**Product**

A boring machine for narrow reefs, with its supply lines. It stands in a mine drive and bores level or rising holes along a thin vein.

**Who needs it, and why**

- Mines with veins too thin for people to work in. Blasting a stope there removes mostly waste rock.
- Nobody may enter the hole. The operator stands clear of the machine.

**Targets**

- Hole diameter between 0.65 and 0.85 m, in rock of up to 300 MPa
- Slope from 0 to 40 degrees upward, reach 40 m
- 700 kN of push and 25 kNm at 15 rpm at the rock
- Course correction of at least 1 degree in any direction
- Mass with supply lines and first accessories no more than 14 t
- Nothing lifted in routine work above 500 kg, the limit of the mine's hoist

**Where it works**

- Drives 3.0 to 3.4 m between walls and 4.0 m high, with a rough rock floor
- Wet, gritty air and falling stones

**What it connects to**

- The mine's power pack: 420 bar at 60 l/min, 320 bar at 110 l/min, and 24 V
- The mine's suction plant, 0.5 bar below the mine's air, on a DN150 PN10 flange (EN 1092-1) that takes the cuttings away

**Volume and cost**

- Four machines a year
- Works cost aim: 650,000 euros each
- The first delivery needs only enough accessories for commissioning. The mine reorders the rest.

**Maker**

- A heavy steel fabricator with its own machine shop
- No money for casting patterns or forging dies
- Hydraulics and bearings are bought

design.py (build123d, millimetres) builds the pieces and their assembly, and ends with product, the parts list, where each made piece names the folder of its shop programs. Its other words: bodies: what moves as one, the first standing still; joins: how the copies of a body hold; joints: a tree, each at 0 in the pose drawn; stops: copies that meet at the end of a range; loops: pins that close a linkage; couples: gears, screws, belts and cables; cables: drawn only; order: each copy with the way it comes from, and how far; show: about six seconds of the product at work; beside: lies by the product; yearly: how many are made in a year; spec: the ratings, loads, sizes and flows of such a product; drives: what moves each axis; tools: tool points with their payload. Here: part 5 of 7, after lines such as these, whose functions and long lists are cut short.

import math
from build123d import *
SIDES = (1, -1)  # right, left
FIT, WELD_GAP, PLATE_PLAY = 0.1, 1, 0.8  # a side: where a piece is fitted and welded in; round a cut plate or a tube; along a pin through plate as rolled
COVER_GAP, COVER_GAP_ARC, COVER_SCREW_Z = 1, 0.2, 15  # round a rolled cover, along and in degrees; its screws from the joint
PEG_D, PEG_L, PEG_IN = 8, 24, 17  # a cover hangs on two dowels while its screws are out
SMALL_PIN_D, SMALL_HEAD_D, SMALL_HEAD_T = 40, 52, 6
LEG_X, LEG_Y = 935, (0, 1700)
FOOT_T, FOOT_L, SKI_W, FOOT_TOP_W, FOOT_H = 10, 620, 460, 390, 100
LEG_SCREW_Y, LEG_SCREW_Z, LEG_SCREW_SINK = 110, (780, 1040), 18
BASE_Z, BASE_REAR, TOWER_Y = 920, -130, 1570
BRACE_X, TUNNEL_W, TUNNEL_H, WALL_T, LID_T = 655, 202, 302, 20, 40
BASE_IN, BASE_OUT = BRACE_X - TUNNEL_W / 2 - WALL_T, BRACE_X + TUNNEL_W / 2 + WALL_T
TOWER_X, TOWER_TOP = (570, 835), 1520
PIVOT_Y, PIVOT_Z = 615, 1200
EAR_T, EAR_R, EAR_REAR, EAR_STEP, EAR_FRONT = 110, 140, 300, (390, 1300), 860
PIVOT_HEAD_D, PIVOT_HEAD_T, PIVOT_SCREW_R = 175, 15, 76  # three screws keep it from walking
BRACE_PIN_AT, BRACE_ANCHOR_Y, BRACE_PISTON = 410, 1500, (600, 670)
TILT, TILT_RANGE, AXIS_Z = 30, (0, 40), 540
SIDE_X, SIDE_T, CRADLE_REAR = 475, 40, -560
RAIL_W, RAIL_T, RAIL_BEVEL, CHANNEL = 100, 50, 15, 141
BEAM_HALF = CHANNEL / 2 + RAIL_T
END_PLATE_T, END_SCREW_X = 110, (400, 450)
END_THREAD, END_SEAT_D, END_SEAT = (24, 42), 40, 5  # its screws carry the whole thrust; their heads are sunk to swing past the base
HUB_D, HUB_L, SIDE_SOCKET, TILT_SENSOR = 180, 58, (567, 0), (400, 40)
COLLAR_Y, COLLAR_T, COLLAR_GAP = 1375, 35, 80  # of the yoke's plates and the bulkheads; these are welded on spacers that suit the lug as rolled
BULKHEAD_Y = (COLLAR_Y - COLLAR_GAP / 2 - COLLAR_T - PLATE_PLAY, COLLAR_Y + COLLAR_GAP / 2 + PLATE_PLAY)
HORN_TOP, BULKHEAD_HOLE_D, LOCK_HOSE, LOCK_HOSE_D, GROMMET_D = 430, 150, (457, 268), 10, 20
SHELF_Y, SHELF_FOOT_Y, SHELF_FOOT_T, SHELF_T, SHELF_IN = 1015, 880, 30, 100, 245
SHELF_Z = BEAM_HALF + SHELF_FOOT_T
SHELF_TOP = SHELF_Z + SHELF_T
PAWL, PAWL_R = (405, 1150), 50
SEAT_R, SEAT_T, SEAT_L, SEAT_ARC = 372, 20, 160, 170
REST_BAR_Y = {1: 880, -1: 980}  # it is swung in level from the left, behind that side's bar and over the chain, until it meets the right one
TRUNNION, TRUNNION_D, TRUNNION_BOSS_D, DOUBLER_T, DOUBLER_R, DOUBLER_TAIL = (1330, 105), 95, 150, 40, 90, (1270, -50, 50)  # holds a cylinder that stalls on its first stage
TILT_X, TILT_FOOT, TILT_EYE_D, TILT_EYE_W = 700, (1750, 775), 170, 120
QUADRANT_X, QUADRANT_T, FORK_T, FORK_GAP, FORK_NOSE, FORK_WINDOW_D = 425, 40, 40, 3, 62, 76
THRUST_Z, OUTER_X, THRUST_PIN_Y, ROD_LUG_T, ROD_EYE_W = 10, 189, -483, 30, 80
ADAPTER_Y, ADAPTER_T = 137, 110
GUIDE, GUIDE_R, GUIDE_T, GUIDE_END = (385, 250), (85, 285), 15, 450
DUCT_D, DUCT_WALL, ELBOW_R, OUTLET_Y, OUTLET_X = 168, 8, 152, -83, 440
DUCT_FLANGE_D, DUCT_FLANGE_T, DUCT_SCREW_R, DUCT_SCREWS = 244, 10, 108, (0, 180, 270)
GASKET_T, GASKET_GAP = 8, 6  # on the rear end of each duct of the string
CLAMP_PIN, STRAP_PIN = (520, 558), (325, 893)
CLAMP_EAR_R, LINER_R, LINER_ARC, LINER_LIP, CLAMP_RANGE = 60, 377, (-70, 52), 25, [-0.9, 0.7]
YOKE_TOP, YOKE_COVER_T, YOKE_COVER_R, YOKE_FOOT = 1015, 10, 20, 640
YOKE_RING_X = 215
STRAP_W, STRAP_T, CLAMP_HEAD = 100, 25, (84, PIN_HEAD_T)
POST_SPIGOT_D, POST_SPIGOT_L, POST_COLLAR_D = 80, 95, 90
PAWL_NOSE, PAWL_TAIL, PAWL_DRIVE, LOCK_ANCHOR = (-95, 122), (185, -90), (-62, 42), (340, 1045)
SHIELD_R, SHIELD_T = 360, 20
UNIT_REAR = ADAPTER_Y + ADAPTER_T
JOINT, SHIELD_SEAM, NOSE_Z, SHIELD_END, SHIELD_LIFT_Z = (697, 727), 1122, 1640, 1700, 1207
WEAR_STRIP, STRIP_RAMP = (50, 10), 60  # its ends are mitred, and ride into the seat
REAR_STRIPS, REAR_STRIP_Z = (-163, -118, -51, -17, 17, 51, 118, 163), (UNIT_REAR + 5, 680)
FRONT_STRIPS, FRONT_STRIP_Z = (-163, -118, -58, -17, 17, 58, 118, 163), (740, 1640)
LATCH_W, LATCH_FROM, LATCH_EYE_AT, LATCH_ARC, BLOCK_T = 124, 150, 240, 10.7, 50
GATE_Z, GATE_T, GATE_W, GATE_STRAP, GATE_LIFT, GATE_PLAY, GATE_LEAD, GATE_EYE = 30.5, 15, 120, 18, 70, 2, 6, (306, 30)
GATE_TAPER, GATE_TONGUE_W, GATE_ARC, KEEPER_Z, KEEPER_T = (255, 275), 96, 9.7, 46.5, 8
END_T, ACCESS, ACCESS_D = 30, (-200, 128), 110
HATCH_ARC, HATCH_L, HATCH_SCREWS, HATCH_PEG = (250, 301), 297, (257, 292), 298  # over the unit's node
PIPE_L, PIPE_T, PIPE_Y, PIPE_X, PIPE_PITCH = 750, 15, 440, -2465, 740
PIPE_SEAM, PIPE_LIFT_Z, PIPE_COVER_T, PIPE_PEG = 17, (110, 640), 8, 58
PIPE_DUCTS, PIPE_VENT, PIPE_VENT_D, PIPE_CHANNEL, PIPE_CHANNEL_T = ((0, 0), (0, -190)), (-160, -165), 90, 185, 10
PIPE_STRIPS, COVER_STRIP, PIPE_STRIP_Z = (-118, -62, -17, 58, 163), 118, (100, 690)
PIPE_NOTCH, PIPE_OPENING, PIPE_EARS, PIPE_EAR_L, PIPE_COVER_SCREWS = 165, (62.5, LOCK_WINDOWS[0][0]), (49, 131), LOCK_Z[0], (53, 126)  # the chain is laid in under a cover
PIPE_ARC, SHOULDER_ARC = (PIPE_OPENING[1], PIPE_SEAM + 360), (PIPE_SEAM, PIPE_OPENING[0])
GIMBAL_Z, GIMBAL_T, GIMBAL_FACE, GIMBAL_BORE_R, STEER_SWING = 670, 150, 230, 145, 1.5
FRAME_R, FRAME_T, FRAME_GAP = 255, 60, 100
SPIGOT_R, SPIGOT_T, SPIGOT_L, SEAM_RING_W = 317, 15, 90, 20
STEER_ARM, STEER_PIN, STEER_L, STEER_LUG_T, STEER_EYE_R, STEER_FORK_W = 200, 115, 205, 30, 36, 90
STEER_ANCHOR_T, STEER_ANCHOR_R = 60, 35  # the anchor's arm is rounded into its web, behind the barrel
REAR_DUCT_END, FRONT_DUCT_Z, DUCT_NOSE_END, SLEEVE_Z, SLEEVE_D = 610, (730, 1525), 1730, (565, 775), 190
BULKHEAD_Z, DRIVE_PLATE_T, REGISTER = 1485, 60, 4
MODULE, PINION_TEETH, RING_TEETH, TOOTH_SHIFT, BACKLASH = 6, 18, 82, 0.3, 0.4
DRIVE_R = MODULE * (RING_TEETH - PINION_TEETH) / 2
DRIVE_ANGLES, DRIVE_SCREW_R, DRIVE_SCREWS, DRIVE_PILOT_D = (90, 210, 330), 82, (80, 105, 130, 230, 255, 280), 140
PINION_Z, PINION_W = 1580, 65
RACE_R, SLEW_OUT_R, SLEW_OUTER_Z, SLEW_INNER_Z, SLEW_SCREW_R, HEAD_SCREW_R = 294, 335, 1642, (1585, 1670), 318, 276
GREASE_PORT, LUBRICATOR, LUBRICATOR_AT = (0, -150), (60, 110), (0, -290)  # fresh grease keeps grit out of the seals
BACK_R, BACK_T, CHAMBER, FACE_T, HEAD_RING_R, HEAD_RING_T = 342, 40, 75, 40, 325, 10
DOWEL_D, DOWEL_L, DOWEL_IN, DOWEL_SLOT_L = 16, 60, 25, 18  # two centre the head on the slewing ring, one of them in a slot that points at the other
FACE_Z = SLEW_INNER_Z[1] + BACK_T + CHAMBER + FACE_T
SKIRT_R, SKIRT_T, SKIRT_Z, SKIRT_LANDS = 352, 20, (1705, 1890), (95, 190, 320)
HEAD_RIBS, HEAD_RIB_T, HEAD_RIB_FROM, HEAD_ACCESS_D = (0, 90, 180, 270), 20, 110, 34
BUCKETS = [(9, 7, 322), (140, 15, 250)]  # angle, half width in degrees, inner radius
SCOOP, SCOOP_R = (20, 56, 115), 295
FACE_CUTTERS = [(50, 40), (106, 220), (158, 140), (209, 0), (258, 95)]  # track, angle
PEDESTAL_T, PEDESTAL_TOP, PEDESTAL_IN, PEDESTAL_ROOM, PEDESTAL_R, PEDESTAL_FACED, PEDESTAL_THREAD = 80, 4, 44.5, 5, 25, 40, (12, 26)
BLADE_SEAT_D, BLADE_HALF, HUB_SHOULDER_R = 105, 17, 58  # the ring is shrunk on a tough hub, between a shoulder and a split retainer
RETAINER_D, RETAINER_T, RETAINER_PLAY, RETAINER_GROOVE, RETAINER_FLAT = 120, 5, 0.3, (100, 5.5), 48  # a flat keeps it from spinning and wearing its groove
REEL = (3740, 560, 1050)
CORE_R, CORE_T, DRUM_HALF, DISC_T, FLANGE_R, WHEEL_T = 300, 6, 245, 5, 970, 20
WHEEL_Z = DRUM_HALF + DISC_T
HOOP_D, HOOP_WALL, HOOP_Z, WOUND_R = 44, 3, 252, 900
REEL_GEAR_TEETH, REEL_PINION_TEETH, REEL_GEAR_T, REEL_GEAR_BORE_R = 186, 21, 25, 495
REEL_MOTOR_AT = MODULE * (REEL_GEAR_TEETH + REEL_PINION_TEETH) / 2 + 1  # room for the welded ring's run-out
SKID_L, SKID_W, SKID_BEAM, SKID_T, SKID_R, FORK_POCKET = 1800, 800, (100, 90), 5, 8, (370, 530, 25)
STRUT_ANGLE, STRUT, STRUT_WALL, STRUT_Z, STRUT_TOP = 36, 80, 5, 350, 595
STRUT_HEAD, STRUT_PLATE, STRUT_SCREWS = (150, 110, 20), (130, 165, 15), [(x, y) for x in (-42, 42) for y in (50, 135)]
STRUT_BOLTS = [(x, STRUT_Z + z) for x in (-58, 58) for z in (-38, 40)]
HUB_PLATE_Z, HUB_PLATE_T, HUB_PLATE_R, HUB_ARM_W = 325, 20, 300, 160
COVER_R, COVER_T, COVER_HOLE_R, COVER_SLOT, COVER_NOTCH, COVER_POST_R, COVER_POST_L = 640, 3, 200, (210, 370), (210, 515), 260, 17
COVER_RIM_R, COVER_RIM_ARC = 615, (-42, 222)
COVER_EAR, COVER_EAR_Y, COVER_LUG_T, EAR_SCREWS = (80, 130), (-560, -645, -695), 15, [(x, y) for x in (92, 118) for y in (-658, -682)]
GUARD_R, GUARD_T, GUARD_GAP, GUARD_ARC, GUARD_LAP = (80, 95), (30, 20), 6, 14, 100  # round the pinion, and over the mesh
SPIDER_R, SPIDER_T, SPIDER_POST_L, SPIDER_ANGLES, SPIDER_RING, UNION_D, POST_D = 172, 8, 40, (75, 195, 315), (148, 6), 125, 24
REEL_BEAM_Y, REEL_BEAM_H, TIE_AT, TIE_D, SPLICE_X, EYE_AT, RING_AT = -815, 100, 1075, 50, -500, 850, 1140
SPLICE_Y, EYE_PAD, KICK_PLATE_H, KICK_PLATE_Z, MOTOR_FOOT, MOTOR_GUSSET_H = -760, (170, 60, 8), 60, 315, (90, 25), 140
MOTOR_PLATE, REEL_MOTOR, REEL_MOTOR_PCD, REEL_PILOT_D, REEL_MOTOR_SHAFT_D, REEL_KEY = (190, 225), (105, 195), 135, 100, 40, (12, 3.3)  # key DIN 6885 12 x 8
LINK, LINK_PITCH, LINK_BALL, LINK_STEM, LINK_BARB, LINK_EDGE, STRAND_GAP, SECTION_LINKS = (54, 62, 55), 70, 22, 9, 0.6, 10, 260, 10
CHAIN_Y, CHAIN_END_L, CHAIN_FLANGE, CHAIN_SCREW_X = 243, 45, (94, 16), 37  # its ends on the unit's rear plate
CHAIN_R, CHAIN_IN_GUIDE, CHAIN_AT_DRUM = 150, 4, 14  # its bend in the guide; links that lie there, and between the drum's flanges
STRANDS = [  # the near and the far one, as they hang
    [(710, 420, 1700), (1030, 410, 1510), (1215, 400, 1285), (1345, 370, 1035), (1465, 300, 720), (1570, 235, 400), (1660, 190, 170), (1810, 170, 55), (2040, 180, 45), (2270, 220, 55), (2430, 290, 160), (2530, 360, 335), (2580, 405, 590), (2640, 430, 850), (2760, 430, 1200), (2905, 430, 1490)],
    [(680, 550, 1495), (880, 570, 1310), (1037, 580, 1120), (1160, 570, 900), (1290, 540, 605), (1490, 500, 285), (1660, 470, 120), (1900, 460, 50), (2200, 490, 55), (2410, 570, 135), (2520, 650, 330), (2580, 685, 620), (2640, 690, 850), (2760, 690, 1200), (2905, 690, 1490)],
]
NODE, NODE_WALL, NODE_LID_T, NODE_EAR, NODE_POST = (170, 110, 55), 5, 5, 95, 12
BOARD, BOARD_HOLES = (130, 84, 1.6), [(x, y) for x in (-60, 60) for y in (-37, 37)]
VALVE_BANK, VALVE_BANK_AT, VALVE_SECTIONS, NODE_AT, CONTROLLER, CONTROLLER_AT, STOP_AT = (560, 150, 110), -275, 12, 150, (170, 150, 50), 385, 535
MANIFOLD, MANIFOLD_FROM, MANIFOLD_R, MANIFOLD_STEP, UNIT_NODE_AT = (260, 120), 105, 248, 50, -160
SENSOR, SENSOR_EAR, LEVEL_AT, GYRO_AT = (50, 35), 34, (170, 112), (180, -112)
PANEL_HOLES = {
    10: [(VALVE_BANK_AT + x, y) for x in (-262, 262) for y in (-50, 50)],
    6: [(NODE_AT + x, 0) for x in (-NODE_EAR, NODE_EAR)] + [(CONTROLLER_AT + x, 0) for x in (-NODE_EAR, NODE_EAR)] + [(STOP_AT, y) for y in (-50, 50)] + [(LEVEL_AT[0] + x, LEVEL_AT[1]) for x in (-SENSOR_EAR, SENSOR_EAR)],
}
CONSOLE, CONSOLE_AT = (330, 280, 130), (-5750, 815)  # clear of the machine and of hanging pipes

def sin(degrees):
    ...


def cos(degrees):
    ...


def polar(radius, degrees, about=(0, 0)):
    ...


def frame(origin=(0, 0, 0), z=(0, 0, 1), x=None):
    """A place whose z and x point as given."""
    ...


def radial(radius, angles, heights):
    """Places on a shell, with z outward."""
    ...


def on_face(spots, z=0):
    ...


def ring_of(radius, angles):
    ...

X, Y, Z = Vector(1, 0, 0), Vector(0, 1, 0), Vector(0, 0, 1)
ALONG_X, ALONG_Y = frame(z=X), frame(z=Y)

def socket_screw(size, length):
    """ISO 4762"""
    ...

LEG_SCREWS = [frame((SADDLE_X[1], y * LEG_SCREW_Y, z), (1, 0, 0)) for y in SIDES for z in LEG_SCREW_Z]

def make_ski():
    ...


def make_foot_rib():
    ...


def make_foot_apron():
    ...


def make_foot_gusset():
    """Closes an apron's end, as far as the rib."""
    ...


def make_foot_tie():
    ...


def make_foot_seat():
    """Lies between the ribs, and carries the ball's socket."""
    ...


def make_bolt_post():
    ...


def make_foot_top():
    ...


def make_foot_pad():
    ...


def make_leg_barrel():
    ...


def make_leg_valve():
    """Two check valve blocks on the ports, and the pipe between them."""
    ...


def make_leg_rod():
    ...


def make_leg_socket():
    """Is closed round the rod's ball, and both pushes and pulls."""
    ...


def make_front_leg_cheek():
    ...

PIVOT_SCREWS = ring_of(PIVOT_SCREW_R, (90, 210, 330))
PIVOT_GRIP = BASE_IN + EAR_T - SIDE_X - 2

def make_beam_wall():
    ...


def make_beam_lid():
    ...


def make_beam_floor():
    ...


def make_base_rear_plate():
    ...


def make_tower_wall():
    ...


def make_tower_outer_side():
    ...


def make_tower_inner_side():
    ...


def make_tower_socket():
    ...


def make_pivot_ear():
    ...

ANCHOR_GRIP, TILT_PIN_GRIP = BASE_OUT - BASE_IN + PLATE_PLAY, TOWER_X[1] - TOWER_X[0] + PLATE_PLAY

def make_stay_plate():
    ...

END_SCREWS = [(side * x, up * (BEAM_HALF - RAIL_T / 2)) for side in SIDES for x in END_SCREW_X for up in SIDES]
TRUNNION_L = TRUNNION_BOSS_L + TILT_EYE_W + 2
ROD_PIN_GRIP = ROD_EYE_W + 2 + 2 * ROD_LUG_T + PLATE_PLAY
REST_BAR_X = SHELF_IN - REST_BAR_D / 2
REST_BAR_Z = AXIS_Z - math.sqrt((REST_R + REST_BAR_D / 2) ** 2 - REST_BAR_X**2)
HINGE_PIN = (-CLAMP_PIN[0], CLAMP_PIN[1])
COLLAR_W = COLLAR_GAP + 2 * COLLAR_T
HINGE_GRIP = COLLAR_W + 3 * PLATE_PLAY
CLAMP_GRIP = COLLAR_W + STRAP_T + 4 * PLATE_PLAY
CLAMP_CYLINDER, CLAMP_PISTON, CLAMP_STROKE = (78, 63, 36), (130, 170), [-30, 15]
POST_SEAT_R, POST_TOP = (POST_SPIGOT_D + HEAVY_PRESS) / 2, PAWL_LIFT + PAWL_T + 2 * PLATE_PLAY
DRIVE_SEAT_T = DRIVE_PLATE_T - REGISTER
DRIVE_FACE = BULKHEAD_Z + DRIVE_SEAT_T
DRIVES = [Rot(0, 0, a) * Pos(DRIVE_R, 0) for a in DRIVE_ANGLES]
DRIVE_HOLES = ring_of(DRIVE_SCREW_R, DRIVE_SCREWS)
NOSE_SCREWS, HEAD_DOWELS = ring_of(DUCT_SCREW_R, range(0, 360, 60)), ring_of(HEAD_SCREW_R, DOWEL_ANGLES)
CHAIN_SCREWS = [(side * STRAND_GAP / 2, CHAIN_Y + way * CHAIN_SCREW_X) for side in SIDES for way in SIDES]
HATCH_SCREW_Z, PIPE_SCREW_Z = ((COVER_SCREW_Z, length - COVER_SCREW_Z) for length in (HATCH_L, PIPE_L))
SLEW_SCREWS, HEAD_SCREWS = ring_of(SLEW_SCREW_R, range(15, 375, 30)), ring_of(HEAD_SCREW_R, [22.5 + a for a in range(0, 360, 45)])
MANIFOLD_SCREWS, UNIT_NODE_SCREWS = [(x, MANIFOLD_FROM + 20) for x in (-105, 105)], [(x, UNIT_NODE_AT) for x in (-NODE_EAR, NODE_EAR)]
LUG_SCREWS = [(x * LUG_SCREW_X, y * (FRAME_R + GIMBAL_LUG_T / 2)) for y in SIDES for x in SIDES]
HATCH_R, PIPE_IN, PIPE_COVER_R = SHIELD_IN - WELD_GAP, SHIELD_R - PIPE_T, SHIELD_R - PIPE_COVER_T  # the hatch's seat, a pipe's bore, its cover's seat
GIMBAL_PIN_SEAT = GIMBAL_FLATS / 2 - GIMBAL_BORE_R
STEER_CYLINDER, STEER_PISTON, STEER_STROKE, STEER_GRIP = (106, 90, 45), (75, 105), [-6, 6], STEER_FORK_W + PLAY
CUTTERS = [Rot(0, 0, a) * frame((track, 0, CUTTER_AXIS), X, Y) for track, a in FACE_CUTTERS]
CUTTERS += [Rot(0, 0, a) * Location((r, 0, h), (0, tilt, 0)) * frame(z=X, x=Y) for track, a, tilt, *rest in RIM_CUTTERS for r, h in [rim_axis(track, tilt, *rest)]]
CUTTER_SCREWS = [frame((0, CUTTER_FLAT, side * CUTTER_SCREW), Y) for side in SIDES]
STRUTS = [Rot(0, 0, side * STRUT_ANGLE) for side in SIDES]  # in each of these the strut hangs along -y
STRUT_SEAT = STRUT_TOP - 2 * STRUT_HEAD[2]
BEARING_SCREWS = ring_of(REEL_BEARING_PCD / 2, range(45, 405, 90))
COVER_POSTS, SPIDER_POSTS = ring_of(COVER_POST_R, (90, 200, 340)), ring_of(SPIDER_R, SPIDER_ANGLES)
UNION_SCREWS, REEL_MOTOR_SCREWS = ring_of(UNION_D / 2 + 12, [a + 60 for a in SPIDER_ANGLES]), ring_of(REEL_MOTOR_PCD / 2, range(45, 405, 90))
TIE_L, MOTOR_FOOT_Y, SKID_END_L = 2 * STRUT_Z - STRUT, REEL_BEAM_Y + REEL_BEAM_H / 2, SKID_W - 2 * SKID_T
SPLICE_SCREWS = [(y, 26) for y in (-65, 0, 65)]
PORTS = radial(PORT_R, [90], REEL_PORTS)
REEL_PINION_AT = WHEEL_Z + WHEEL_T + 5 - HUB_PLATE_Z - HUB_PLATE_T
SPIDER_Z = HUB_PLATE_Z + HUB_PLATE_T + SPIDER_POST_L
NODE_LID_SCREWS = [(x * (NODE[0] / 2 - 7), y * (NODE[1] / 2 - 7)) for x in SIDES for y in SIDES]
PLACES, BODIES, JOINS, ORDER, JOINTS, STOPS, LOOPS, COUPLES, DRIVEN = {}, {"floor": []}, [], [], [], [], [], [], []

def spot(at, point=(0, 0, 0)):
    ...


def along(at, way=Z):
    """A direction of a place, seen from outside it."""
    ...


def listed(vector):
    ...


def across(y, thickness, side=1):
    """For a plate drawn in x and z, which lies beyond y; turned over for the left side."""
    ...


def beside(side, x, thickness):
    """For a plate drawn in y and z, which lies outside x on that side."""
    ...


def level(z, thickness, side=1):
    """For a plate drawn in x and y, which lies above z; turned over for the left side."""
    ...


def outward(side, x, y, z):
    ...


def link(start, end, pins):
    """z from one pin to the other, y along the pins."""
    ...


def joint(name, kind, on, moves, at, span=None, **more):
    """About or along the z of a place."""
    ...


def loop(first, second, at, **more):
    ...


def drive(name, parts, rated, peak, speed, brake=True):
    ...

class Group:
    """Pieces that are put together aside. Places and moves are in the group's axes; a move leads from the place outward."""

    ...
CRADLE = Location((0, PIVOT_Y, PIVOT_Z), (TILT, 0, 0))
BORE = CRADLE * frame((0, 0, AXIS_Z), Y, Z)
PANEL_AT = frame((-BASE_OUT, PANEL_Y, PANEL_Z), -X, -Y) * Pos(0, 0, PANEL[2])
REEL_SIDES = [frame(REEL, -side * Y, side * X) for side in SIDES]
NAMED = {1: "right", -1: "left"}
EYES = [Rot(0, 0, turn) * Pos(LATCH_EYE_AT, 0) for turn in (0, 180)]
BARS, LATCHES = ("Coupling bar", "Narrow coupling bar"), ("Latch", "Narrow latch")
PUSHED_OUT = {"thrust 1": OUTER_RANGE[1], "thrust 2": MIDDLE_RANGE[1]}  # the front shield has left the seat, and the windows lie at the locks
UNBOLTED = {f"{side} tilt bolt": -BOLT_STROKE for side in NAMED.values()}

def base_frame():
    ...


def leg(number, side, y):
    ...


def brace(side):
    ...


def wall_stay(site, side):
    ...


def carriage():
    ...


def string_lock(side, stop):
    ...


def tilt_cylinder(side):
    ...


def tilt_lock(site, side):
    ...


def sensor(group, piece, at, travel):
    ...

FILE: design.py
def cradle():
    bed = Group("cradle", "cradle", CRADLE)
    joint("tilt", "hinge", "base", "cradle", CRADLE * ALONG_X, [angle - TILT for angle in TILT_RANGE], after=UNBOLTED)
    rear = bed.fit("Bulkhead", across(BULKHEAD_Y[0], COLLAR_T))
    seat = bed.fit("Seat", frame((0, COLLAR_Y - SEAT_L / 2, AXIS_Z), Y, Z), 500 * Z, weld=[rear])
    front = bed.fit("Bulkhead", across(BULKHEAD_Y[1], COLLAR_T), 100 * Y, weld=[seat])
    seats = {}
    for s in SIDES:
        out = 150 * s * X
        beam = Group(f"{NAMED[s]} side beam", "cradle", CRADLE)  # its ways are milled while it lies open; the rest is welded on over a gauge bar in its channel
        side = beam.fit("Cradle side", beside(s, SIDE_X, SIDE_T), weld=[rear, front])
        rails = [beam.fit("Rail", Pos(s * (SIDE_X - RAIL_W / 2), CRADLE_REAR) * level(z, RAIL_T, s), -out, weld=[side, rear]) for z in (-BEAM_HALF, CHANNEL / 2)]
        bed.take(beam, out)
        bed.fit("Quadrant", beside(s, QUADRANT_X, QUADRANT_T), -100 * Z, weld=rails[:1])
        bed.fit("Tower socket", outward(s, SIDE_X + SIDE_T - WALL_T, *SIDE_SOCKET), out, weld=[side])
        hub = bed.fit("Pivot hub", outward(s, SIDE_X, 0, 0), out, weld=[side])
        doubler = bed.fit("Doubler", beside(s, SIDE_X + SIDE_T, DOUBLER_T), out, weld=[side])
        bed.fit("Trunnion", outward(s, SIDE_X + SIDE_T + DOUBLER_T, *TRUNNION), out, weld=[doubler])
        foot = bed.fit("Shelf foot", Pos(s * (SIDE_X - RAIL_W / 2), 0, BEAM_HALF), -out, weld=[rails[1], side])
        shelf = bed.fit("Shelf", level(SHELF_Z, SHELF_T, s), -300 * Y, weld=[foot, side, rear])
        bed.fit("Rest bar", frame((s * REST_BAR_X, REST_BAR_Y[s], REST_BAR_Z), Y, (-s * REST_BAR_X, 0, AXIS_Z - REST_BAR_Z)), -out, weld=[shelf])
        seats[s] = side, hub, shelf
    bed.take(carriage(), -1100 * Y)
    end = Group("end plate", "cradle", CRADLE)
    plate = end.fit("End plate", across(CRADLE_REAR - END_PLATE_T, END_PLATE_T))
    lugs = (THRUST_Z - ROD_EYE_W / 2 - 1 - ROD_LUG_T, THRUST_Z + ROD_EYE_W / 2 + 1)
    end.put([end.copy("Rod lug", Pos(0, 0, z), weld=[plate]) for z in lugs], 100 * Y)
    bed.take(end, -200 * Y)
    bed.screws("Socket screw M24x140", [frame((x, CRADLE_REAR - END_PLATE_T + END_SEAT, z), -Y) for x, z in END_SCREWS])
    for s in SIDES:
        side, hub, shelf = seats[s]
        bed.pin("Rod pin", Pos(s * OUTER_X, THRUST_PIN_Y, lugs[1] + ROD_LUG_T), ROD_PIN_GRIP)
        bed.fit("Pivot bush", outward(s, SIDE_X, 0, 0), 100 * s * X, press=[hub])
        bed.several("Hose grommet", [frame((s * LOCK_HOSE[0], BULKHEAD_Y[0], LOCK_HOSE[1]), -Y)], COLLAR_T + 10, press=[rear])
        post = Pos(s * PAWL[0], PAWL[1], SHELF_TOP)
        bed.several("Pawl post", [post], POST_SPIGOT_L + 40, press=[shelf])
        bed.take(string_lock(s, side), 100 * Z)
        bed.cap(post * Pos(0, 0, POST_TOP))
        bed.screws("Shoulder screw 12x40", [Pos(s * LOCK_ANCHOR[0], LOCK_ANCHOR[1], SHELF_TOP)])
        parts = bed.put(tilt_cylinder(s), 150 * s * X)
        bed.cap(outward(s, SIDE_X + SIDE_T + DOUBLER_T + TRUNNION_L, *TRUNNION), "Large cap")
    sensor(bed, "Inclinometer", frame((-SIDE_X - SIDE_T, *TILT_SENSOR), -X, Y), 60)
    drive("tilt", parts[:2], 225_000, 245_000, 0.5)  # both cylinders drive it, here at 320 bar on their last stage
    return bed


def outlet():
    duct = Group("outlet", "carriage", CRADLE)
    on_axis, bend = frame((0, 0, AXIS_Z), Y, Z), OUTLET_Y + ELBOW_R
    elbow = duct.fit("Elbow", Location((ELBOW_R, bend, AXIS_Z), (0, 0, 180)))
    leg_pipe = duct.fit("Outlet leg", on_axis * Pos(0, 0, bend), 50 * Y, weld=[elbow])
    duct.fit("Duct flange", on_axis * Pos(0, 0, ADAPTER_Y - DUCT_FLANGE_T), 150 * Y, weld=[leg_pipe])
    stub = duct.fit("Outlet stub", outward(1, ELBOW_R, OUTLET_Y, AXIS_Z), 50 * X, weld=[elbow])
    duct.fit("Hose flange", outward(1, OUTLET_X, OUTLET_Y, AXIS_Z), 50 * X, weld=[stub])
    return duct


def clamp_yoke():
    yoke = Group("yoke", "yoke", CRADLE)
    rear_y = COLLAR_Y - COLLAR_W / 2
    rear = yoke.fit("Yoke plate", across(rear_y, COLLAR_T))
    lug = yoke.fit("Yoke lug", across(rear_y + COLLAR_T, COLLAR_GAP), 100 * Y, weld=[rear])
    front = yoke.fit("Yoke plate", across(COLLAR_Y + COLLAR_GAP / 2, COLLAR_T), 100 * Y, weld=[lug])
    yoke.fit("Yoke liner", frame((0, rear_y - LINER_LIP, AXIS_Z), Y, Z), -400 * Z, weld=[rear, front])
    cover = yoke.fit("Yoke cover", Pos(0, COLLAR_Y), Vector(-100, 0, 100), weld=[rear, front])
    yoke.fit("Lashing ring", frame((YOKE_RING_X, COLLAR_Y, YOKE_TOP + YOKE_COVER_T), Z, Y), 100 * Z, weld=[cover])
    return yoke


def node(group, at, body=None):
    """A box with its board, screwed to a face."""
    box = Group(f"node {len(PLACES.get('Node box', [])) + 1}", body or group.body, group.at * at)
    box.fit("Node box")
    box.fit("Board", Pos(0, 0, NODE_POST), 60 * Z)
    box.several("Socket screw M3x8", on_face(BOARD_HOLES, NODE_POST + BOARD[2]), 60)
    box.fit("Node lid", Pos(0, 0, NODE[2]), 30 * Z)
    box.screws("Socket screw M6x16", on_face(NODE_LID_SCREWS, NODE[2] + NODE_LID_T))
    return box, [at * Pos(s * NODE_EAR, 0, NODE_WALL) for s in SIDES]


# The gimbal's two axes are alike: each is given from its middle, with the shield that carries its lugs toward -z
STEERING = {"pitch": Pos(0, 0, GIMBAL_Z), "yaw": frame((0, 0, GIMBAL_Z), -Z, Y)}
STEER_LUG_AT, STEER_ANCHOR_AT = (frame((0, -thickness / 2, 0), Y, -X) for thickness in (STEER_LUG_T, STEER_ANCHOR_T))
GIMBAL_LUGS = [frame((0, s * FRAME_R, 0), s * Y, -s * X) for s in SIDES]


def steering_mounts(shield, axis, shell, way):
    """The frame ring and the cylinder's anchor, welded into a shell from the gimbal's side."""
    at = STEERING[axis]
    anchor = shield.fit("Steering anchor", at * STEER_ANCHOR_AT, 500 * way, weld=[shell])
    return shield.fit("Shield frame", at * Pos(0, 0, -FRAME_GAP - FRAME_T), 300 * way, weld=[shell, anchor])


def strips(group, piece, angles, z, shells):
    for angle in angles:
        group.fit(piece, Rot(0, 0, angle) * Pos(SHIELD_R, 0, z), along(Rot(0, 0, angle), 50 * X), weld=shells)


def cover(group, piece, z, radii, angles, peg, heights, plates, screw):
    """A rolled cover between two radii, with its dowels and its countersunk screws."""
    heights = [z + height for height in heights]
    for place, plate in zip(radial(radii[0] - PEG_IN, [peg], heights), plates):
        group.several(f"Dowel {PEG_D}x{PEG_L}", [place], 60, press=[plate])
    name = group.fit(piece, Pos(0, 0, z + COVER_GAP), Vector(*polar(200, peg)))
    for place in radial(radii[1], angles, heights):
        group.screws(screw, [place])
    return name


def string_end(name, body, at, pieces, shells):
    """A rear plate with its latches, the middle duct, and the gate that hangs on this."""
    end = Group(f"{name} rear end", body, at)
    plate = end.fit(pieces[0], weld=shells)
    end.put([end.copy(piece, Rot(0, 0, turn), weld=[plate, shells[0]]) for piece, turn in zip(LATCHES, (0, 180))], -100 * Z)
    duct = end.fit(pieces[1], Pos(0, 0, GASKET_GAP), 100 * Z, weld=[plate])
    gate = end.fit("Gate", Pos(0, 0, GATE_Z), PIPE_L * Z, body=f"{name} gate")
    end.fit("Gate keeper", Pos(0, 0, KEEPER_Z), PIPE_L * Z, weld=[duct])
    joint(f"{name} gate", "slide", body, f"{name} gate", at * frame((0, 0, GATE_Z), X), [0, GATE_LIFT], holds_by="hand")
    STOPS.extend({"joint": f"{name} gate", "at": lift, "between": [gate, duct]} for lift in (0, GATE_LIFT))
    return end, plate, duct


def rear_shield():
    shield, floor = Group("rear shield", "carriage", BORE), UNIT_REAR + END_T
    shell = shield.fit("Rear shell", Pos(0, 0, UNIT_REAR))
    ring = steering_mounts(shield, "pitch", shell, Z)
    end, plate, duct = string_end("unit", "carriage", BORE * Pos(0, 0, UNIT_REAR), ("Unit rear plate", "Rear duct"), [shell])
    shield.take(end, -400 * Z)
    shield.fit("Duct gasket", Pos(0, 0, UNIT_REAR + GASKET_GAP - GASKET_T), -50 * Z, glue=[duct])
    strips(shield, "Rear strip", REAR_STRIPS, REAR_STRIP_Z[0], [shell])
    shield.fit("Manifold", Pos(0, 0, floor), 500 * Z)
    shield.several("Socket screw M10x80", on_face(MANIFOLD_SCREWS, floor + 60), 450)
    box, screws = node(shield, Pos(0, UNIT_NODE_AT, floor))
    shield.take(box, 500 * Z)
    shield.several("Socket screw M6x16", screws, 500)
    sensor(shield, "Gyro", Location((*GYRO_AT, floor), (0, 0, 90)), 500)
    shield.fit("Lubricator", Pos(*LUBRICATOR_AT, floor), 20 * Z, -200 * Y)
    cover(shield, "Hatch", UNIT_REAR, (HATCH_R, HATCH_R + SHIELD_T), HATCH_SCREWS, HATCH_PEG, HATCH_SCREW_Z, (plate, ring), "Countersunk screw M10x35")
    for name, places in CHAIN.items():
        CHAIN_ENDS[name] = [shield.fit("Chain end", BORE.inverse() * places[0], -50 * Z)]
    shield.screws("Socket screw M10x30", [frame((x, y, UNIT_REAR - CHAIN_FLANGE[1]), -Z) for x, y in CHAIN_SCREWS])
    return shield


def gimbal():
    ring = Group("gimbal", "gimbal", BORE)
    middle = ring.fit("Gimbal ring", Pos(0, 0, GIMBAL_Z - GIMBAL_T / 2))
    for at in STEERING.values():
        ring.fit("Steering lug", at * STEER_LUG_AT, along(at, -100 * Z), weld=[middle])
    for (axis, at), on, moves, fixed in zip(STEERING.items(), ("carriage", "gimbal"), ("gimbal", "front shield"), ("carriage", "front shield")):
        joint(axis, "hinge", on, moves, BORE * at * ALONG_Y, [-STEER_SWING, STEER_SWING], after=PUSHED_OUT)
        ends = [spot(at, (-STEER_ARM, 0, z)) for z in (-STEER_PIN - STEER_L, -STEER_PIN)]
        parts = ring.put(ring.cylinder("Steering", axis, fixed, "gimbal", *ends, along(at, Y), STEER_STROKE), along(at, -100 * Z))
        ring.pin("Steering pin", at * frame((-STEER_ARM, STEER_FORK_W / 2, -STEER_PIN), Y), STEER_GRIP, "Small cap")
        drive(axis, parts, 26_000, 30_000, 0.2)
        for k, place in enumerate((at * lug_at for lug_at in GIMBAL_LUGS), 1):
            ring.several("Gimbal pin", [place * Pos(0, 0, GIMBAL_BORE_R - FRAME_R)], GIMBAL_PIN_SEAT + 20, press=[middle])
            lug = Group(f"{axis} lug {k}", fixed, BORE * place)
            lug.several("Gimbal bush", [Pos()], -60, press=[lug.fit("Gimbal lug")])
            ring.take(lug, along(place, 70 * Z))
    return ring


def cutter(number, at, gauge):
    name = f"cutter {number}"
    unit, cones = Group(name, "head", BORE * at), []
    hub = unit.fit("Gauge ring" if gauge else "Cutter hub", body=name)
    if not gauge:
        unit.fit("Cutter ring", Pos(), 70 * Z, body=name, press=[hub])
        half = unit.fit("Cutter retainer", Pos(0, 0, BLADE_HALF), 90 * Y, body=name)
        unit.fit("Cutter retainer", level(BLADE_HALF, RETAINER_T, -1) * Rot(0, 0, 180), -90 * Y, body=name, weld=[half])
    for end in (Rot(), Rot(180, 0, 0)):
        if cones:
            unit.several("Cutter spacer", [end], 60)
        cones += unit.put([unit.copy("Cutter cup", end, name, press=[hub]), unit.copy("Cutter cone", end)], along(end, 60 * Z))[1:]
        unit.several("Cutter seal", [end], 30, name, press=[hub])
    unit.fit("Cutter shaft", Pos(), -130 * Z, press=cones)
    unit.fit("Cutter nut", Pos(), 60 * Z)
    joint(name, "hinge", "head", name, unit.at)
    return unit

def slewing_ring():
    """The head's dowels are pressed in on the bench, with the thrust race flat on the anvil, so that the balls take none of the force."""
    bearing = Group("slewing ring", "front shield", BORE)
    inner = bearing.copy("Slewing inner ring", body="head")
    bearing.put([inner, bearing.copy("Slewing outer ring")])
    bearing.several(f"Dowel {DOWEL_D}x{DOWEL_L}", on_face(HEAD_DOWELS, SLEW_INNER_Z[1] - DOWEL_IN), 100, "head", press=[inner])
    return bearing


def cutterhead():
    head, back_z = Group("head", "head", BORE), SLEW_INNER_Z[1]
    back = head.fit("Head back", Pos(0, 0, back_z))
    ring = head.fit("Head ring", Pos(0, 0, back_z + BACK_T), 100 * Z, weld=[back])
    ribs = head.put([head.copy("Head rib", Location((0, 0, back_z + BACK_T), (0, 0, a)) * across(-HEAD_RIB_T / 2, HEAD_RIB_T), weld=[back]) for a in HEAD_RIBS], 100 * Z)
    face = head.fit("Head face", Pos(0, 0, FACE_Z - FACE_T), 100 * Z, weld=ribs)
    head.fit("Skirt", Pos(0, 0, SKIRT_Z[0]), 200 * Z, weld=[face, ring])
    for angle, half, _ in BUCKETS:  # the head turns toward the higher angles
        head.fit("Scoop", Location((0, 0, FACE_Z), (0, 0, angle - half)) * Pos(SCOOP_R, 0) * across(-SCOOP[0], SCOOP[0]), 150 * Z, weld=[face])
    for piece, at in zip(["Pedestal"] * len(FACE_CUTTERS) + ["Low pedestal", "Middle pedestal", "Gauge pedestal"], CUTTERS):
        head.fit(piece, Pos(0, 0, FACE_Z) * at * frame((PEDESTAL_T / 2, 0, 0), -X, Z), 250 * Z, weld=[face, back] if piece == "Gauge pedestal" else [face])
    head.fit("Duct seal", Pos(), -60 * Z, press=[back])
    return head


def boring_unit():
    unit = Group("boring unit", "front shield", BORE)
    middle = unit.fit("Middle shell", Pos(0, 0, JOINT[1]))
    ring = steering_mounts(unit, "yaw", middle, -Z)
    spigot = unit.fit("Spigot", Pos(0, 0, GIMBAL_Z + FRAME_GAP - SPIGOT_L), -200 * Z, weld=[ring])
    front = unit.fit("Front shell", Pos(0, 0, SHIELD_SEAM), 100 * Z, weld=[middle])
    unit.fit("Drive bulkhead", Pos(0, 0, BULKHEAD_Z), 300 * Z, weld=[front])
    nose = unit.fit("Nose ring", Pos(0, 0, NOSE_Z), 100 * Z, weld=[front])
    strips(unit, "Front strip", FRONT_STRIPS, FRONT_STRIP_Z[0], [middle, front])
    motors = []
    for k, (at, angle) in enumerate(zip(DRIVES, DRIVE_ANGLES), 1):
        flange, body = at * Pos(0, 0, BULKHEAD_Z), f"pinion {k}"
        meshed = flange * Rot(0, 0, -angle * RING_TEETH / PINION_TEETH)
        motors.append(unit.put([unit.copy("Drive motor", flange), unit.copy("Drive shaft", meshed, body)], -165 * Z, along(at, -DRIVE_R * X), -1100 * Z))
        unit.several("Socket screw M12x80", [flange * hole for hole in on_face(DRIVE_HOLES, DRIVE_SEAT_T)], 250)
        seat = meshed * Pos(0, 0, PINION_Z - BULKHEAD_Z)
        pinion = unit.fit("Pinion", seat, 200 * Z, body=body)
        unit.cap(seat * Pos(0, 0, PINION_W), body=body, out=[150 * Z])
        joint(body, "hinge", "front shield", body, BORE * flange)
        COUPLES.append({"follows": body, "drive": "head", "ratio": RING_TEETH / PINION_TEETH, "between": [pinion, "Slewing inner ring-1"]})
    for axis, group, body in (("yaw", gimbal(), "front shield"), ("pitch", rear_shield(), "carriage")):
        at = STEERING[axis]
        unit.take(group, -600 * Z)
        for x, y in LUG_SCREWS:  # those of the front shield are reached through the gimbal's ring
            way = [110 * Z, along(at, Vector(-x, -y)), -900 * Z] if axis == "yaw" else [-400 * Z]
            unit.fit("Socket screw M20x90", at * frame((x, y, -FRAME_GAP - FRAME_T), -Z), *way, body=body)
        offsets = (ACCESS[1] - SMALL_HEAD_T / 2, STEER_FORK_W / 2 - ACCESS[1])
        out = [[along(at, offset * Y), *([along(at, Vector(STEER_ARM, -offset)), -900 * Z] if axis == "yaw" else [-200 * Z])] for offset in offsets]
        unit.pin("Steering pin", at * frame((-STEER_ARM, STEER_FORK_W / 2, -STEER_PIN - STEER_L), Y), STEER_GRIP, "Small cap", body, out)
        if axis == "yaw":
            unit.fit("Shield seal", Pos(), -500 * Z, press=[spigot])
            unit.fit("Seam ring", Pos(), -500 * Z, glue=[middle])
    duct = Group("front duct", "front shield", BORE)  # the gear room is packed with grease; this flange and the motors' lie on sealant
    tube = duct.fit("Front duct", Pos(0, 0, FRONT_DUCT_Z[0]))
    duct.fit("Duct nose", Pos(), 100 * Z, weld=[tube])
    duct.fit("Duct sleeve", Pos(), -100 * Z, press=[tube])
    unit.take(duct, 1200 * Z)
    unit.several("Socket screw M8x25", on_face(NOSE_SCREWS, DRIVE_FACE + DUCT_FLANGE_T), 200)
    unit.take(slewing_ring(), 200 * Z)
    unit.several("Socket screw M16x110", on_face(SLEW_SCREWS, SLEW_OUTER_Z - 17), 200)
    unit.fit("Main seal", Pos(), 120 * Z, press=[nose])
    unit.take(cutterhead(), 120 * Z)
    unit.several("Socket screw M20x80", on_face(HEAD_SCREWS, SLEW_INNER_Z[1] + BACK_T), 280, "head")
    for k, at in enumerate((Pos(0, 0, FACE_Z) * place for place in CUTTERS), 1):
        unit.take(cutter(k, at, k == len(CUTTERS)), along(at, 200 * Y))
        unit.screws("Socket screw M12x55", [at * screw for screw in CUTTER_SCREWS], "head")
    joint("head", "hinge", "front shield", "head", BORE * Pos(0, 0, SLEW_INNER_Z[1]))
    drive("head", motors[0], 25_000, 30_000, 90, brake=False)  # all three motors drive it
    return unit


def thrust_pipe(number, x, z):
    tube = Group(f"pipe {number}", "floor", frame((x, PIPE_Y, z), Y, Z))
    shell = tube.fit("Pipe shell")
    shoulder = tube.fit("Pipe shoulder", Pos(), Vector(*polar(100, sum(SHOULDER_ARC) / 2)), weld=[shell])
    tube.fit("Pipe channel", frame((0, PIPE_CHANNEL, 0), -Y, X), PIPE_L * Z, weld=[shell, shoulder])
    rear, plate, duct = string_end(tube.name, "floor", tube.at, ("Pipe end", "Pipe duct"), [shell, shoulder])
    tube.take(rear, -(PIPE_L + 20) * Z)
    ends = [plate, tube.fit("Pipe end", Pos(0, 0, PIPE_L - END_T), 100 * Z, weld=[shell, shoulder, duct])]
    blocks = tube.put([tube.copy("Bar block", Location((0, 0, PIPE_L - BLOCK_T), (0, 0, turn)), weld=[ends[1], shell]) for turn in (0, 180)], 100 * Z)
    for bar, eye_at, holder in zip(BARS, EYES, blocks):
        tube.fit(bar, eye_at * Pos(0, 0, PIPE_L), 100 * Z, weld=[holder])
    ducts = [duct, *tube.several("Pipe duct", on_face(PIPE_DUCTS[1:], GASKET_GAP), PIPE_L + 20, weld=ends)]
    tube.several("Pipe vent", on_face([PIPE_VENT], GASKET_GAP), PIPE_L + 20, weld=ends)
    for angle in PIPE_STRIPS:
        strips(tube, "Pipe strip", [angle], PIPE_STRIP_Z[0], [shoulder if SHOULDER_ARC[0] < angle < SHOULDER_ARC[1] else shell])
    lid = cover(tube, "Pipe cover", 0, (PIPE_COVER_R, SHIELD_R), PIPE_COVER_SCREWS, PIPE_PEG, PIPE_SCREW_Z, ends, "Countersunk screw M10x25")
    strips(tube, "Pipe strip", [COVER_STRIP], PIPE_STRIP_Z[0], [lid])
    tube.put([tube.copy("Duct gasket", Pos(*at, GASKET_GAP - GASKET_T), glue=[duct]) for at, duct in zip(PIPE_DUCTS, ducts)], -50 * Z)
    return tube, shell, shoulder


def drum():
    spool = Group("drum", "drum", REEL_SIDES[0])
    core = spool.fit("Drum core", Pos(0, 0, -DRUM_HALF))
    turns, plates = (Rot(), Rot(0, 180, 0)), []
    for s, turn in zip(SIDES, turns):
        out = 100 * s * Z
        disc = spool.fit("Drum disc", turn * Pos(0, 0, DRUM_HALF), out, weld=[core])
        wheel = spool.fit("Spoke wheel", turn * Pos(0, 0, WHEEL_Z), out, weld=[disc])
        spool.fit("Sector plate", turn * Pos(0, 0, WHEEL_Z), out, weld=[disc])
        rim = [wheel]
        for z, start in ((HOOP_Z, 0), (HOOP_Z - HOOP_D, 90)):
            halves = [turn * Location((0, 0, z), (0, 0, start + half)) for half in (0, 180)]
            rim = [spool.fit("Half hoop", at, along(at, 1100 * Y), weld=rim) for at in halves]
        plates.append(wheel)
    shaft = spool.fit("Reel shaft", Pos(), 700 * Z, weld=plates)
    spool.fit("Reel gear", Pos(0, 0, WHEEL_Z + WHEEL_T), 100 * Z, weld=plates[:1])
    for s, turn in zip(SIDES, turns):
        hub = Group(f"hub {(3 - s) // 2}", "floor", spool.at * turn * Pos(0, 0, HUB_PLATE_Z))
        hub.fit("Hub plate")
        hub.put([hub.copy("Reel bearing housing"), hub.copy("Reel bearing ring", body="drum", press=[shaft])], -80 * Z)
        hub.screws("Hex screw M16x40", [frame((x, y, -20), -Z) for x, y in BEARING_SCREWS])
        spool.take(hub, 100 * s * Z)
    return spool, core, shaft


def reel():
    stand = Group("reel", "floor", REEL_SIDES[0])
    turns, floor = (Rot(), Rot(0, 180, 0)), -REEL[2]
    skids = [stand.fit("Skid beam", frame((0, floor, STRUT_Z), Y, Z))]
    ends = stand.put([stand.copy("Skid end", Pos(s * (SKID_L - SKID_BEAM[0]) / 2, floor + SKID_BEAM[1] / 2, -SKID_END_L / 2), weld=skids) for s in SIDES], 100 * Y)
    skids.append(stand.fit("Skid beam", frame((0, floor, -STRUT_Z), Y, Z), -100 * Z, weld=ends))
    struts, beams = {}, []
    for side, turn, skid in zip(SIDES, turns, skids):
        caps = [turn * Pos(side * s * (SKID_L - SKID_BEAM[0]) / 2, floor + SKID_BEAM[1] / 2, SKID_END_L / 2) for s in SIDES]
        stand.put([stand.copy("Skid cap", at, weld=[end]) for at, end in zip(caps, ends)], 50 * side * Z)
        stand.put([stand.copy("Kick plate", turn * level(KICK_PLATE_Z, SKID_T, s), weld=[skid]) for s in SIDES], 100 * Y)
        for s, lean in zip(SIDES, STRUTS):
            at = turn * lean
            struts[side, s] = strut = stand.fit("Strut", at * frame((0, -STRUT_TOP, STRUT_Z), -Y, s * X), 100 * Y, weld=[skid])
            flanges = at * frame((0, -STRUT_SEAT, 0), -Y, X)
            stand.fit("Strut head", flanges * Pos(0, 0, STRUT_HEAD[2]), along(at, 100 * Y), weld=[strut])
            head = stand.fit("Strut head", flanges, along(at, 100 * Y))
            stand.screws("Hex screw M12x55", [flanges * frame((x, y, 0), -Z) for x, y in STRUT_BOLTS])
            stand.several("Nut M12", [flanges * bolt for bolt in on_face(STRUT_BOLTS, 2 * STRUT_HEAD[2])], 30)
            seat = at * Pos(0, -STRUT_SEAT, HUB_PLATE_Z + HUB_PLATE_T)
            plate = stand.fit("Strut plate", seat, 100 * Y, weld=[head])
            stand.fit("Strut rib", seat * frame((-WALL_T / 2, 0, STRUT_PLATE[2]), X, Y), 100 * side * Z, weld=[head, plate])
            stand.fit("Cover lug", at * level(HUB_PLATE_Z + HUB_PLATE_T + COVER_POST_L - COVER_LUG_T, COVER_LUG_T, s), 100 * side * Z, weld=[strut])
            pad = stand.fit("Eye pad", at * frame((s * STRUT / 2, -EYE_AT, STRUT_Z), s * X, Y), along(at, 100 * s * X), weld=[strut])
            stand.fit("Lifting eye", at * frame((s * (STRUT / 2 + EYE_PAD[2]), -EYE_AT, STRUT_Z - 7.5), Z, -s * Y), along(at, 100 * s * X), weld=[pad])
            stand.fit("Raised lashing ring", at * frame((s * STRUT / 2, -RING_AT, STRUT_Z), s * X, -s * Z), 100 * Y, weld=[strut])
        beams.append(stand.fit("Reel beam", turn * frame((0, REEL_BEAM_Y, STRUT_Z), X, Y), 150 * side * Z, weld=[struts[side, s] for s in SIDES]))
    for s, lean in zip(SIDES, STRUTS):
        stand.fit("Reel tie", lean * Pos(0, -TIE_AT, -TIE_L / 2), along(lean, -100 * s * X), weld=[struts[1, s], struts[-1, -s]])
    splice = frame((SPLICE_X, SPLICE_Y, STRUT_Z + STRUT / 2), X, Y)
    for z in (0, -FOOT_T):
        stand.fit("Splice plate", splice * Pos(0, 0, z), 100 * Z, weld=beams[:1])
    motor_at = Pos(0, -REEL_MOTOR_AT, HUB_PLATE_Z + HUB_PLATE_T)
    foot = stand.fit("Motor foot", Pos(0, 0, STRUT_Z - STRUT / 2) * across(MOTOR_FOOT_Y, MOTOR_FOOT[1]), 100 * Y, weld=beams[:1])
    plate = stand.fit("Motor plate", motor_at * Pos(0, 0, -HUB_PLATE_T), 100 * Y, weld=[foot])
    stand.fit("Motor gusset", Pos(0, MOTOR_FOOT_Y + MOTOR_FOOT[1], HUB_PLATE_Z + HUB_PLATE_T) * beside(1, MOTOR_PLATE[0] / 2 - FOOT_T, FOOT_T), 100 * Z, weld=[foot, plate])
    plate = stand.fit("Guard plate", motor_at * Pos(0, 0, -HUB_PLATE_T - GUARD_T[1]), -100 * Z, weld=[plate])
    stand.fit("Guard rim", motor_at * Pos(0, 0, -HUB_PLATE_T - sum(GUARD_T)), -100 * Z, weld=[plate])
    stand.screws("Hex screw M12x35", [splice * at for at in on_face(SPLICE_SCREWS, FOOT_T)])
    stand.several("Nut M12", [splice * frame((x, y, -FOOT_T), -Z) for x, y in SPLICE_SCREWS], 40)
    meshed = motor_at * Rot(0, 0, 90)
    motor = stand.put([stand.copy("Reel motor", motor_at), stand.copy("Reel motor shaft", meshed, "reel pinion")], 150 * Z)
    stand.screws("Hex screw M12x35", [motor_at * at for at in on_face(REEL_MOTOR_SCREWS, 16)])
    pinion = stand.fit("Reel pinion", meshed * Pos(0, 0, REEL_PINION_AT), -60 * Z, body="reel pinion", press=motor[1:])
    spool, core, shaft = drum()
    stand.take(spool, 1000 * Y)
    for k, turn in enumerate(turns, 1):
        outside = turn * Pos(0, 0, HUB_PLATE_Z + HUB_PLATE_T)
        stand.screws("Hex screw M16x35", [outside * lean * Pos(x, y - STRUT_SEAT, STRUT_PLATE[2]) for lean in STRUTS for x, y in STRUT_SCREWS])
        stand.several("Cover post", [outside * at for at in on_face(COVER_POSTS)], 40)
        lid = Group(f"reel cover {k}", "floor", stand.at * outside * Pos(0, 0, COVER_POST_L))
        lid.fit("Cover rim", Location((0, 0, -HOOP_D / 2), (0, 0, COVER_RIM_ARC[0])), -60 * Z, weld=[lid.fit("Reel cover")])
        stand.take(lid, along(turn, 250 * Z))
        stand.screws("Hex screw M10x40", [outside * at for at in on_face(COVER_POSTS, COVER_POST_L + COVER_T)])
        stand.screws("Socket screw M6x16", [outside * lean * Pos(s * x, y, COVER_POST_L + COVER_T) for s, lean in zip(SIDES, STRUTS) for x, y in EAR_SCREWS])
    stand.put([stand.copy("Union housing"), stand.copy("Union rotor", body="drum")], 500 * Z)
    stand.several("Port adapter", PORTS[:-1], 1000, "drum")
    stand.several("Spider post", on_face(SPIDER_POSTS, SPIDER_Z - SPIDER_POST_L), 60)
    stand.fit("Spider", Pos(0, 0, SPIDER_Z), 130 * Z)
    stand.screws("Hex screw M10x65", on_face(SPIDER_POSTS, SPIDER_Z + SPIDER_T))
    stand.screws("Hex screw M8x20", on_face(UNION_SCREWS, SPIDER_Z + SPIDER_T))
    stand.put([stand.copy("Wound lines", body="drum", linked=[core])], in_place="wound")
    joint("reel", "hinge", "floor", "drum", stand.at)
    joint("reel pinion", "hinge", "floor", "reel pinion", stand.at * motor_at)
    COUPLES.append({"follows": "reel pinion", "drive": "reel", "ratio": -REEL_GEAR_TEETH / REEL_PINION_TEETH, "between": [pinion, "Reel gear-1"]})
    drive("reel", motor, 2500, 3500, 18)
    return stand


def strand(side, hanging):
    """The places of a strand's links, from the unit through the guide to the drum."""
    flat_way = [(CHAIN_Y, UNIT_REAR), (CHAIN_Y, UNIT_REAR - CHAIN_END_L), *(polar(CHAIN_R, a, GUIDE) for a in range(200, 270)), *((x, GUIDE[1] - CHAIN_R) for x in range(GUIDE[0], GUIDE_END + 1, 5))]
    anchor, start, *guided = (Vector(spot(CRADLE, (x, y, AXIS_Z + side * STRAND_GAP / 2))) for x, y in flat_way)
    path = Edge.make_spline([guided[-1], *map(Vector, hanging)], [X, Vector(hanging[-1]) - Vector(hanging[-2])])
    steps, places = round(path.length / 4), [link(anchor, start, along(CRADLE))]
    for point, twist in [*((point, 0) for point in guided), *((path @ (k / steps), min(2.5 * k / steps, 1)) for k in range(steps + 1))]:
        way = point - start
        if way.length >= LINK_PITCH and way.dot(along(places[-1])) > 0:
            places.append(link(start, start + way, along(CRADLE) * (1 - twist) - Y * twist))
            start += way.normalized() * LINK_PITCH
    return places


CHAIN = {name: strand(side, hanging) for name, side, hanging in zip(("near", "far"), SIDES, STRANDS)}
CHAIN_ENDS, LINK_BODIES = {}, {}


def chain(site):
    """The unit draws it off the drum, through the guide and into the pipes' channels."""
    for name, places in reversed(CHAIN.items()):
        hanging = len(places) - 1 - CHAIN_IN_GUIDE - CHAIN_AT_DRUM
        bodies = LINK_BODIES[name] = ["carriage"] * (1 + CHAIN_IN_GUIDE) + [f"{name} chain {k // SECTION_LINKS + 1}" for k in range(hanging)] + ["floor"] * CHAIN_AT_DRUM
        last = CHAIN_ENDS[name]
        for place, before, body in zip(places[1:], bodies, bodies[1:]):
            if body == before:
                moves = [along(place, 130 * Z), 400 * X] if body == "carriage" else [along(place, 40 * Z)]
                last = site.put([site.copy("Chain link", place, body, snap=last)], *moves)
                continue
            last = site.put([site.copy("Chain link", place, body)], in_place="threaded")
            if body == "floor":
                loop(before, body, place, type="ball")
            else:
                joint(body, "ball", before, body, place, [-30, 30])


def machine():
    site = Group("site", "base", steps=[])
    legs = [leg(k, side, y) for k, (y, side) in enumerate(((y, side) for y in LEG_Y for side in SIDES), 1)]
    base, ears = base_frame()
    site.take(base)
    for s in SIDES:
        site.take(brace(s), -1800 * Y)
        site.pin("Anchor pin", outward(s, BASE_OUT, BRACE_ANCHOR_Y, BASE_Z), ANCHOR_GRIP, out=((), [-200 * s * X]))
    bed, loaded = cradle(), Group("cradle and unit", "carriage", BORE)
    loaded.take(boring_unit())
    loaded.take(bed, -1400 * Z, aside={"Gate-1": listed(along(BORE, GATE_LIFT * X))})  # they are pushed together with the gate lifted
    site.take(loaded, 1000 * Z)
    for s in SIDES:
        head = outward(s, BASE_IN + EAR_T, PIVOT_Y, PIVOT_Z)
        site.several("Pivot pin", [head], PIVOT_GRIP + 10, press=[ears[s]])
        site.screws("Countersunk screw M8x30", [head * at for at in on_face(PIVOT_SCREWS, PIVOT_HEAD_T)])
        site.pin("Tilt pin", outward(s, TOWER_X[1], *TILT_FOOT), TILT_PIN_GRIP)
        tilt_lock(site, s)
        wall_stay(site, s)
    for unit in legs:
        site.take(unit, along(unit.at, 300 * X))
        site.screws("Socket screw M16x80", [unit.at * at * Pos(0, 0, -LEG_SCREW_SINK) for at in LEG_SCREWS])

    top = Group("top", "carriage", BORE, site.steps)
    top.take(outlet(), -500 * Z)
    top.screws("Socket screw M8x25", [frame((x, y, ADAPTER_Y - DUCT_FLANGE_T), -Z) for x, y in ring_of(DUCT_SCREW_R, DUCT_SCREWS)])

    collar = Group("collar", "cradle", CRADLE, site.steps)
    collar.take(clamp_yoke(), 500 * Z)
    collar.pin("Hinge pin", frame((HINGE_PIN[0], BULKHEAD_Y[0], HINGE_PIN[1]), -Y), HINGE_GRIP)
    joint("clamp", "hinge", "cradle", "yoke", CRADLE * frame((HINGE_PIN[0], COLLAR_Y, HINGE_PIN[1]), Y), CLAMP_RANGE)
    parts = collar.put(collar.cylinder("Clamp", "clamp", "cradle", "yoke", *((x, COLLAR_Y, z) for x, z in (CLAMP_PIN, STRAP_PIN)), Y, CLAMP_STROKE), Vector(200, 0, 120))
    drive("clamp", parts, 48_000, 60_000, 1)  # its range ends on the unit's strips; the cylinder has 18 mm to spare for their wear
    lower, upper = (Vector(x, BULKHEAD_Y[0] - STRAP_T - 2 * PLATE_PLAY, z) for x, z in (CLAMP_PIN, STRAP_PIN))
    collar.fit("Strap", frame(lower + PLATE_PLAY * Y, Y, upper - lower), Vector(200, 0, 120), body="strap")
    collar.pin("Clamp pin", frame(lower, -Y), CLAMP_GRIP)
    collar.pin("Clamp pin", frame(upper, -Y), CLAMP_GRIP, body="yoke")
    joint("strap", "hinge", "cradle", "strap", CRADLE * frame(lower, Y), [-3, 3])
    loop("strap", "yoke", CRADLE * frame(upper, Y), type="slot", along=listed(along(CRADLE, (upper - lower).normalized())))

    panel = Group("panel", "base", PANEL_AT, site.steps)
    panel.fit("Valve bank", Pos(VALVE_BANK_AT, 0), 100 * Z)
    panel.screws("Hex screw M10x30", on_face(PANEL_HOLES[10], 20))
    panel.take(node(panel, Pos(NODE_AT, 0))[0], 100 * Z)
    panel.fit("Controller", Pos(CONTROLLER_AT, 0), 100 * Z)
    panel.put([panel.copy(piece, Pos(STOP_AT, 0)) for piece in ("Stop box", "Stop button")], 100 * Z)
    panel.fit("Inclinometer", Pos(*LEVEL_AT), 100 * Z)
    panel.screws("Socket screw M6x16", on_face(PANEL_HOLES[6], NODE_WALL))

    site.take(reel(), 500 * Z)
    chain(site)
    low = max((SHIELD_R + WEAR_STRIP[1]) * -cos(a) + WEAR_STRIP[0] / 2 * abs(sin(a)) for a in PIPE_STRIPS)
    high, stacked = low + math.sqrt(4 * SHIELD_R**2 - PIPE_PITCH**2 / 4), []
    for k, (step, z) in enumerate(((-1, low), (0, low), (1, low), (-0.5, high), (0.5, high)), 1):
        tube, shell, shoulder = thrust_pipe(k, PIPE_X + step * PIPE_PITCH, z)
        site.take(tube, -900 * Y)
        if k > 3:  # on site the lower row is chocked
            JOINS.extend([shell, below, "rests"] for below in (stacked[k - 4][1], stacked[k - 3][0]))
        stacked.append((shell, shoulder))
    site.put([site.copy(piece, Pos(*CONSOLE_AT), "floor") for piece in ("Console", "Console controls")], 200 * Z)  # its operator carries it on a strap
    ORDER.extend(site.steps)


machine()


def copies(name, piece):
    return [place * piece for place in PLACES[name]]


if __name__ == "__main__":
    assembly = Compound(children=[
        *copies("Ski", make_ski()),  # Ski
        *copies("Foot rib", make_foot_rib()),  # Foot rib
        *copies("Foot seat", make_foot_seat()),  # Foot seat
        *copies("Foot tie", make_foot_tie()),  # Foot tie
        *copies("Bolt post", make_bolt_post()),  # Bolt post
        *copies("Foot apron", make_foot_apron()),  # Foot apron
        *copies("Foot gusset", make_foot_gusset()),  # Foot gusset
        *copies("Foot top", make_foot_top()),  # Foot top
        *copies("Foot pad", make_foot_pad()),  # Foot pad
        *copies("Leg barrel", make_leg_barrel()),  # Leg barrel
        *copies("Leg rod", make_leg_rod()),  # Leg rod
        *copies("Leg valve", make_leg_valve()),  # Leg valve
        *copies("Leg socket", make_leg_socket()),  # Leg socket
        *copies("Socket screw M12x50", socket_screw(12, 50)),  # Socket screw M12x50
        *copies("Base rear plate", make_base_rear_plate()),  # Base rear plate
        *copies("Beam wall", make_beam_wall()),  # Beam wall
        *copies("Beam floor", make_beam_floor()),  # Beam floor
        *copies("Beam lid", make_beam_lid()),  # Beam lid
        *copies("Pivot ear", make_pivot_ear()),  # Pivot ear
        *copies("Tower wall", make_tower_wall()),  # Tower wall
        *copies("Tower inner side", make_tower_inner_side()),  # Tower inner side
        *copies("Tower outer side", make_tower_outer_side()),  # Tower outer side
        *copies("Stay plate", make_stay_plate()),  # Stay plate
        *copies("Tower socket", make_tower_socket()),  # Tower socket
        *copies("Front leg cheek", make_front_leg_cheek()),  # Front leg cheek
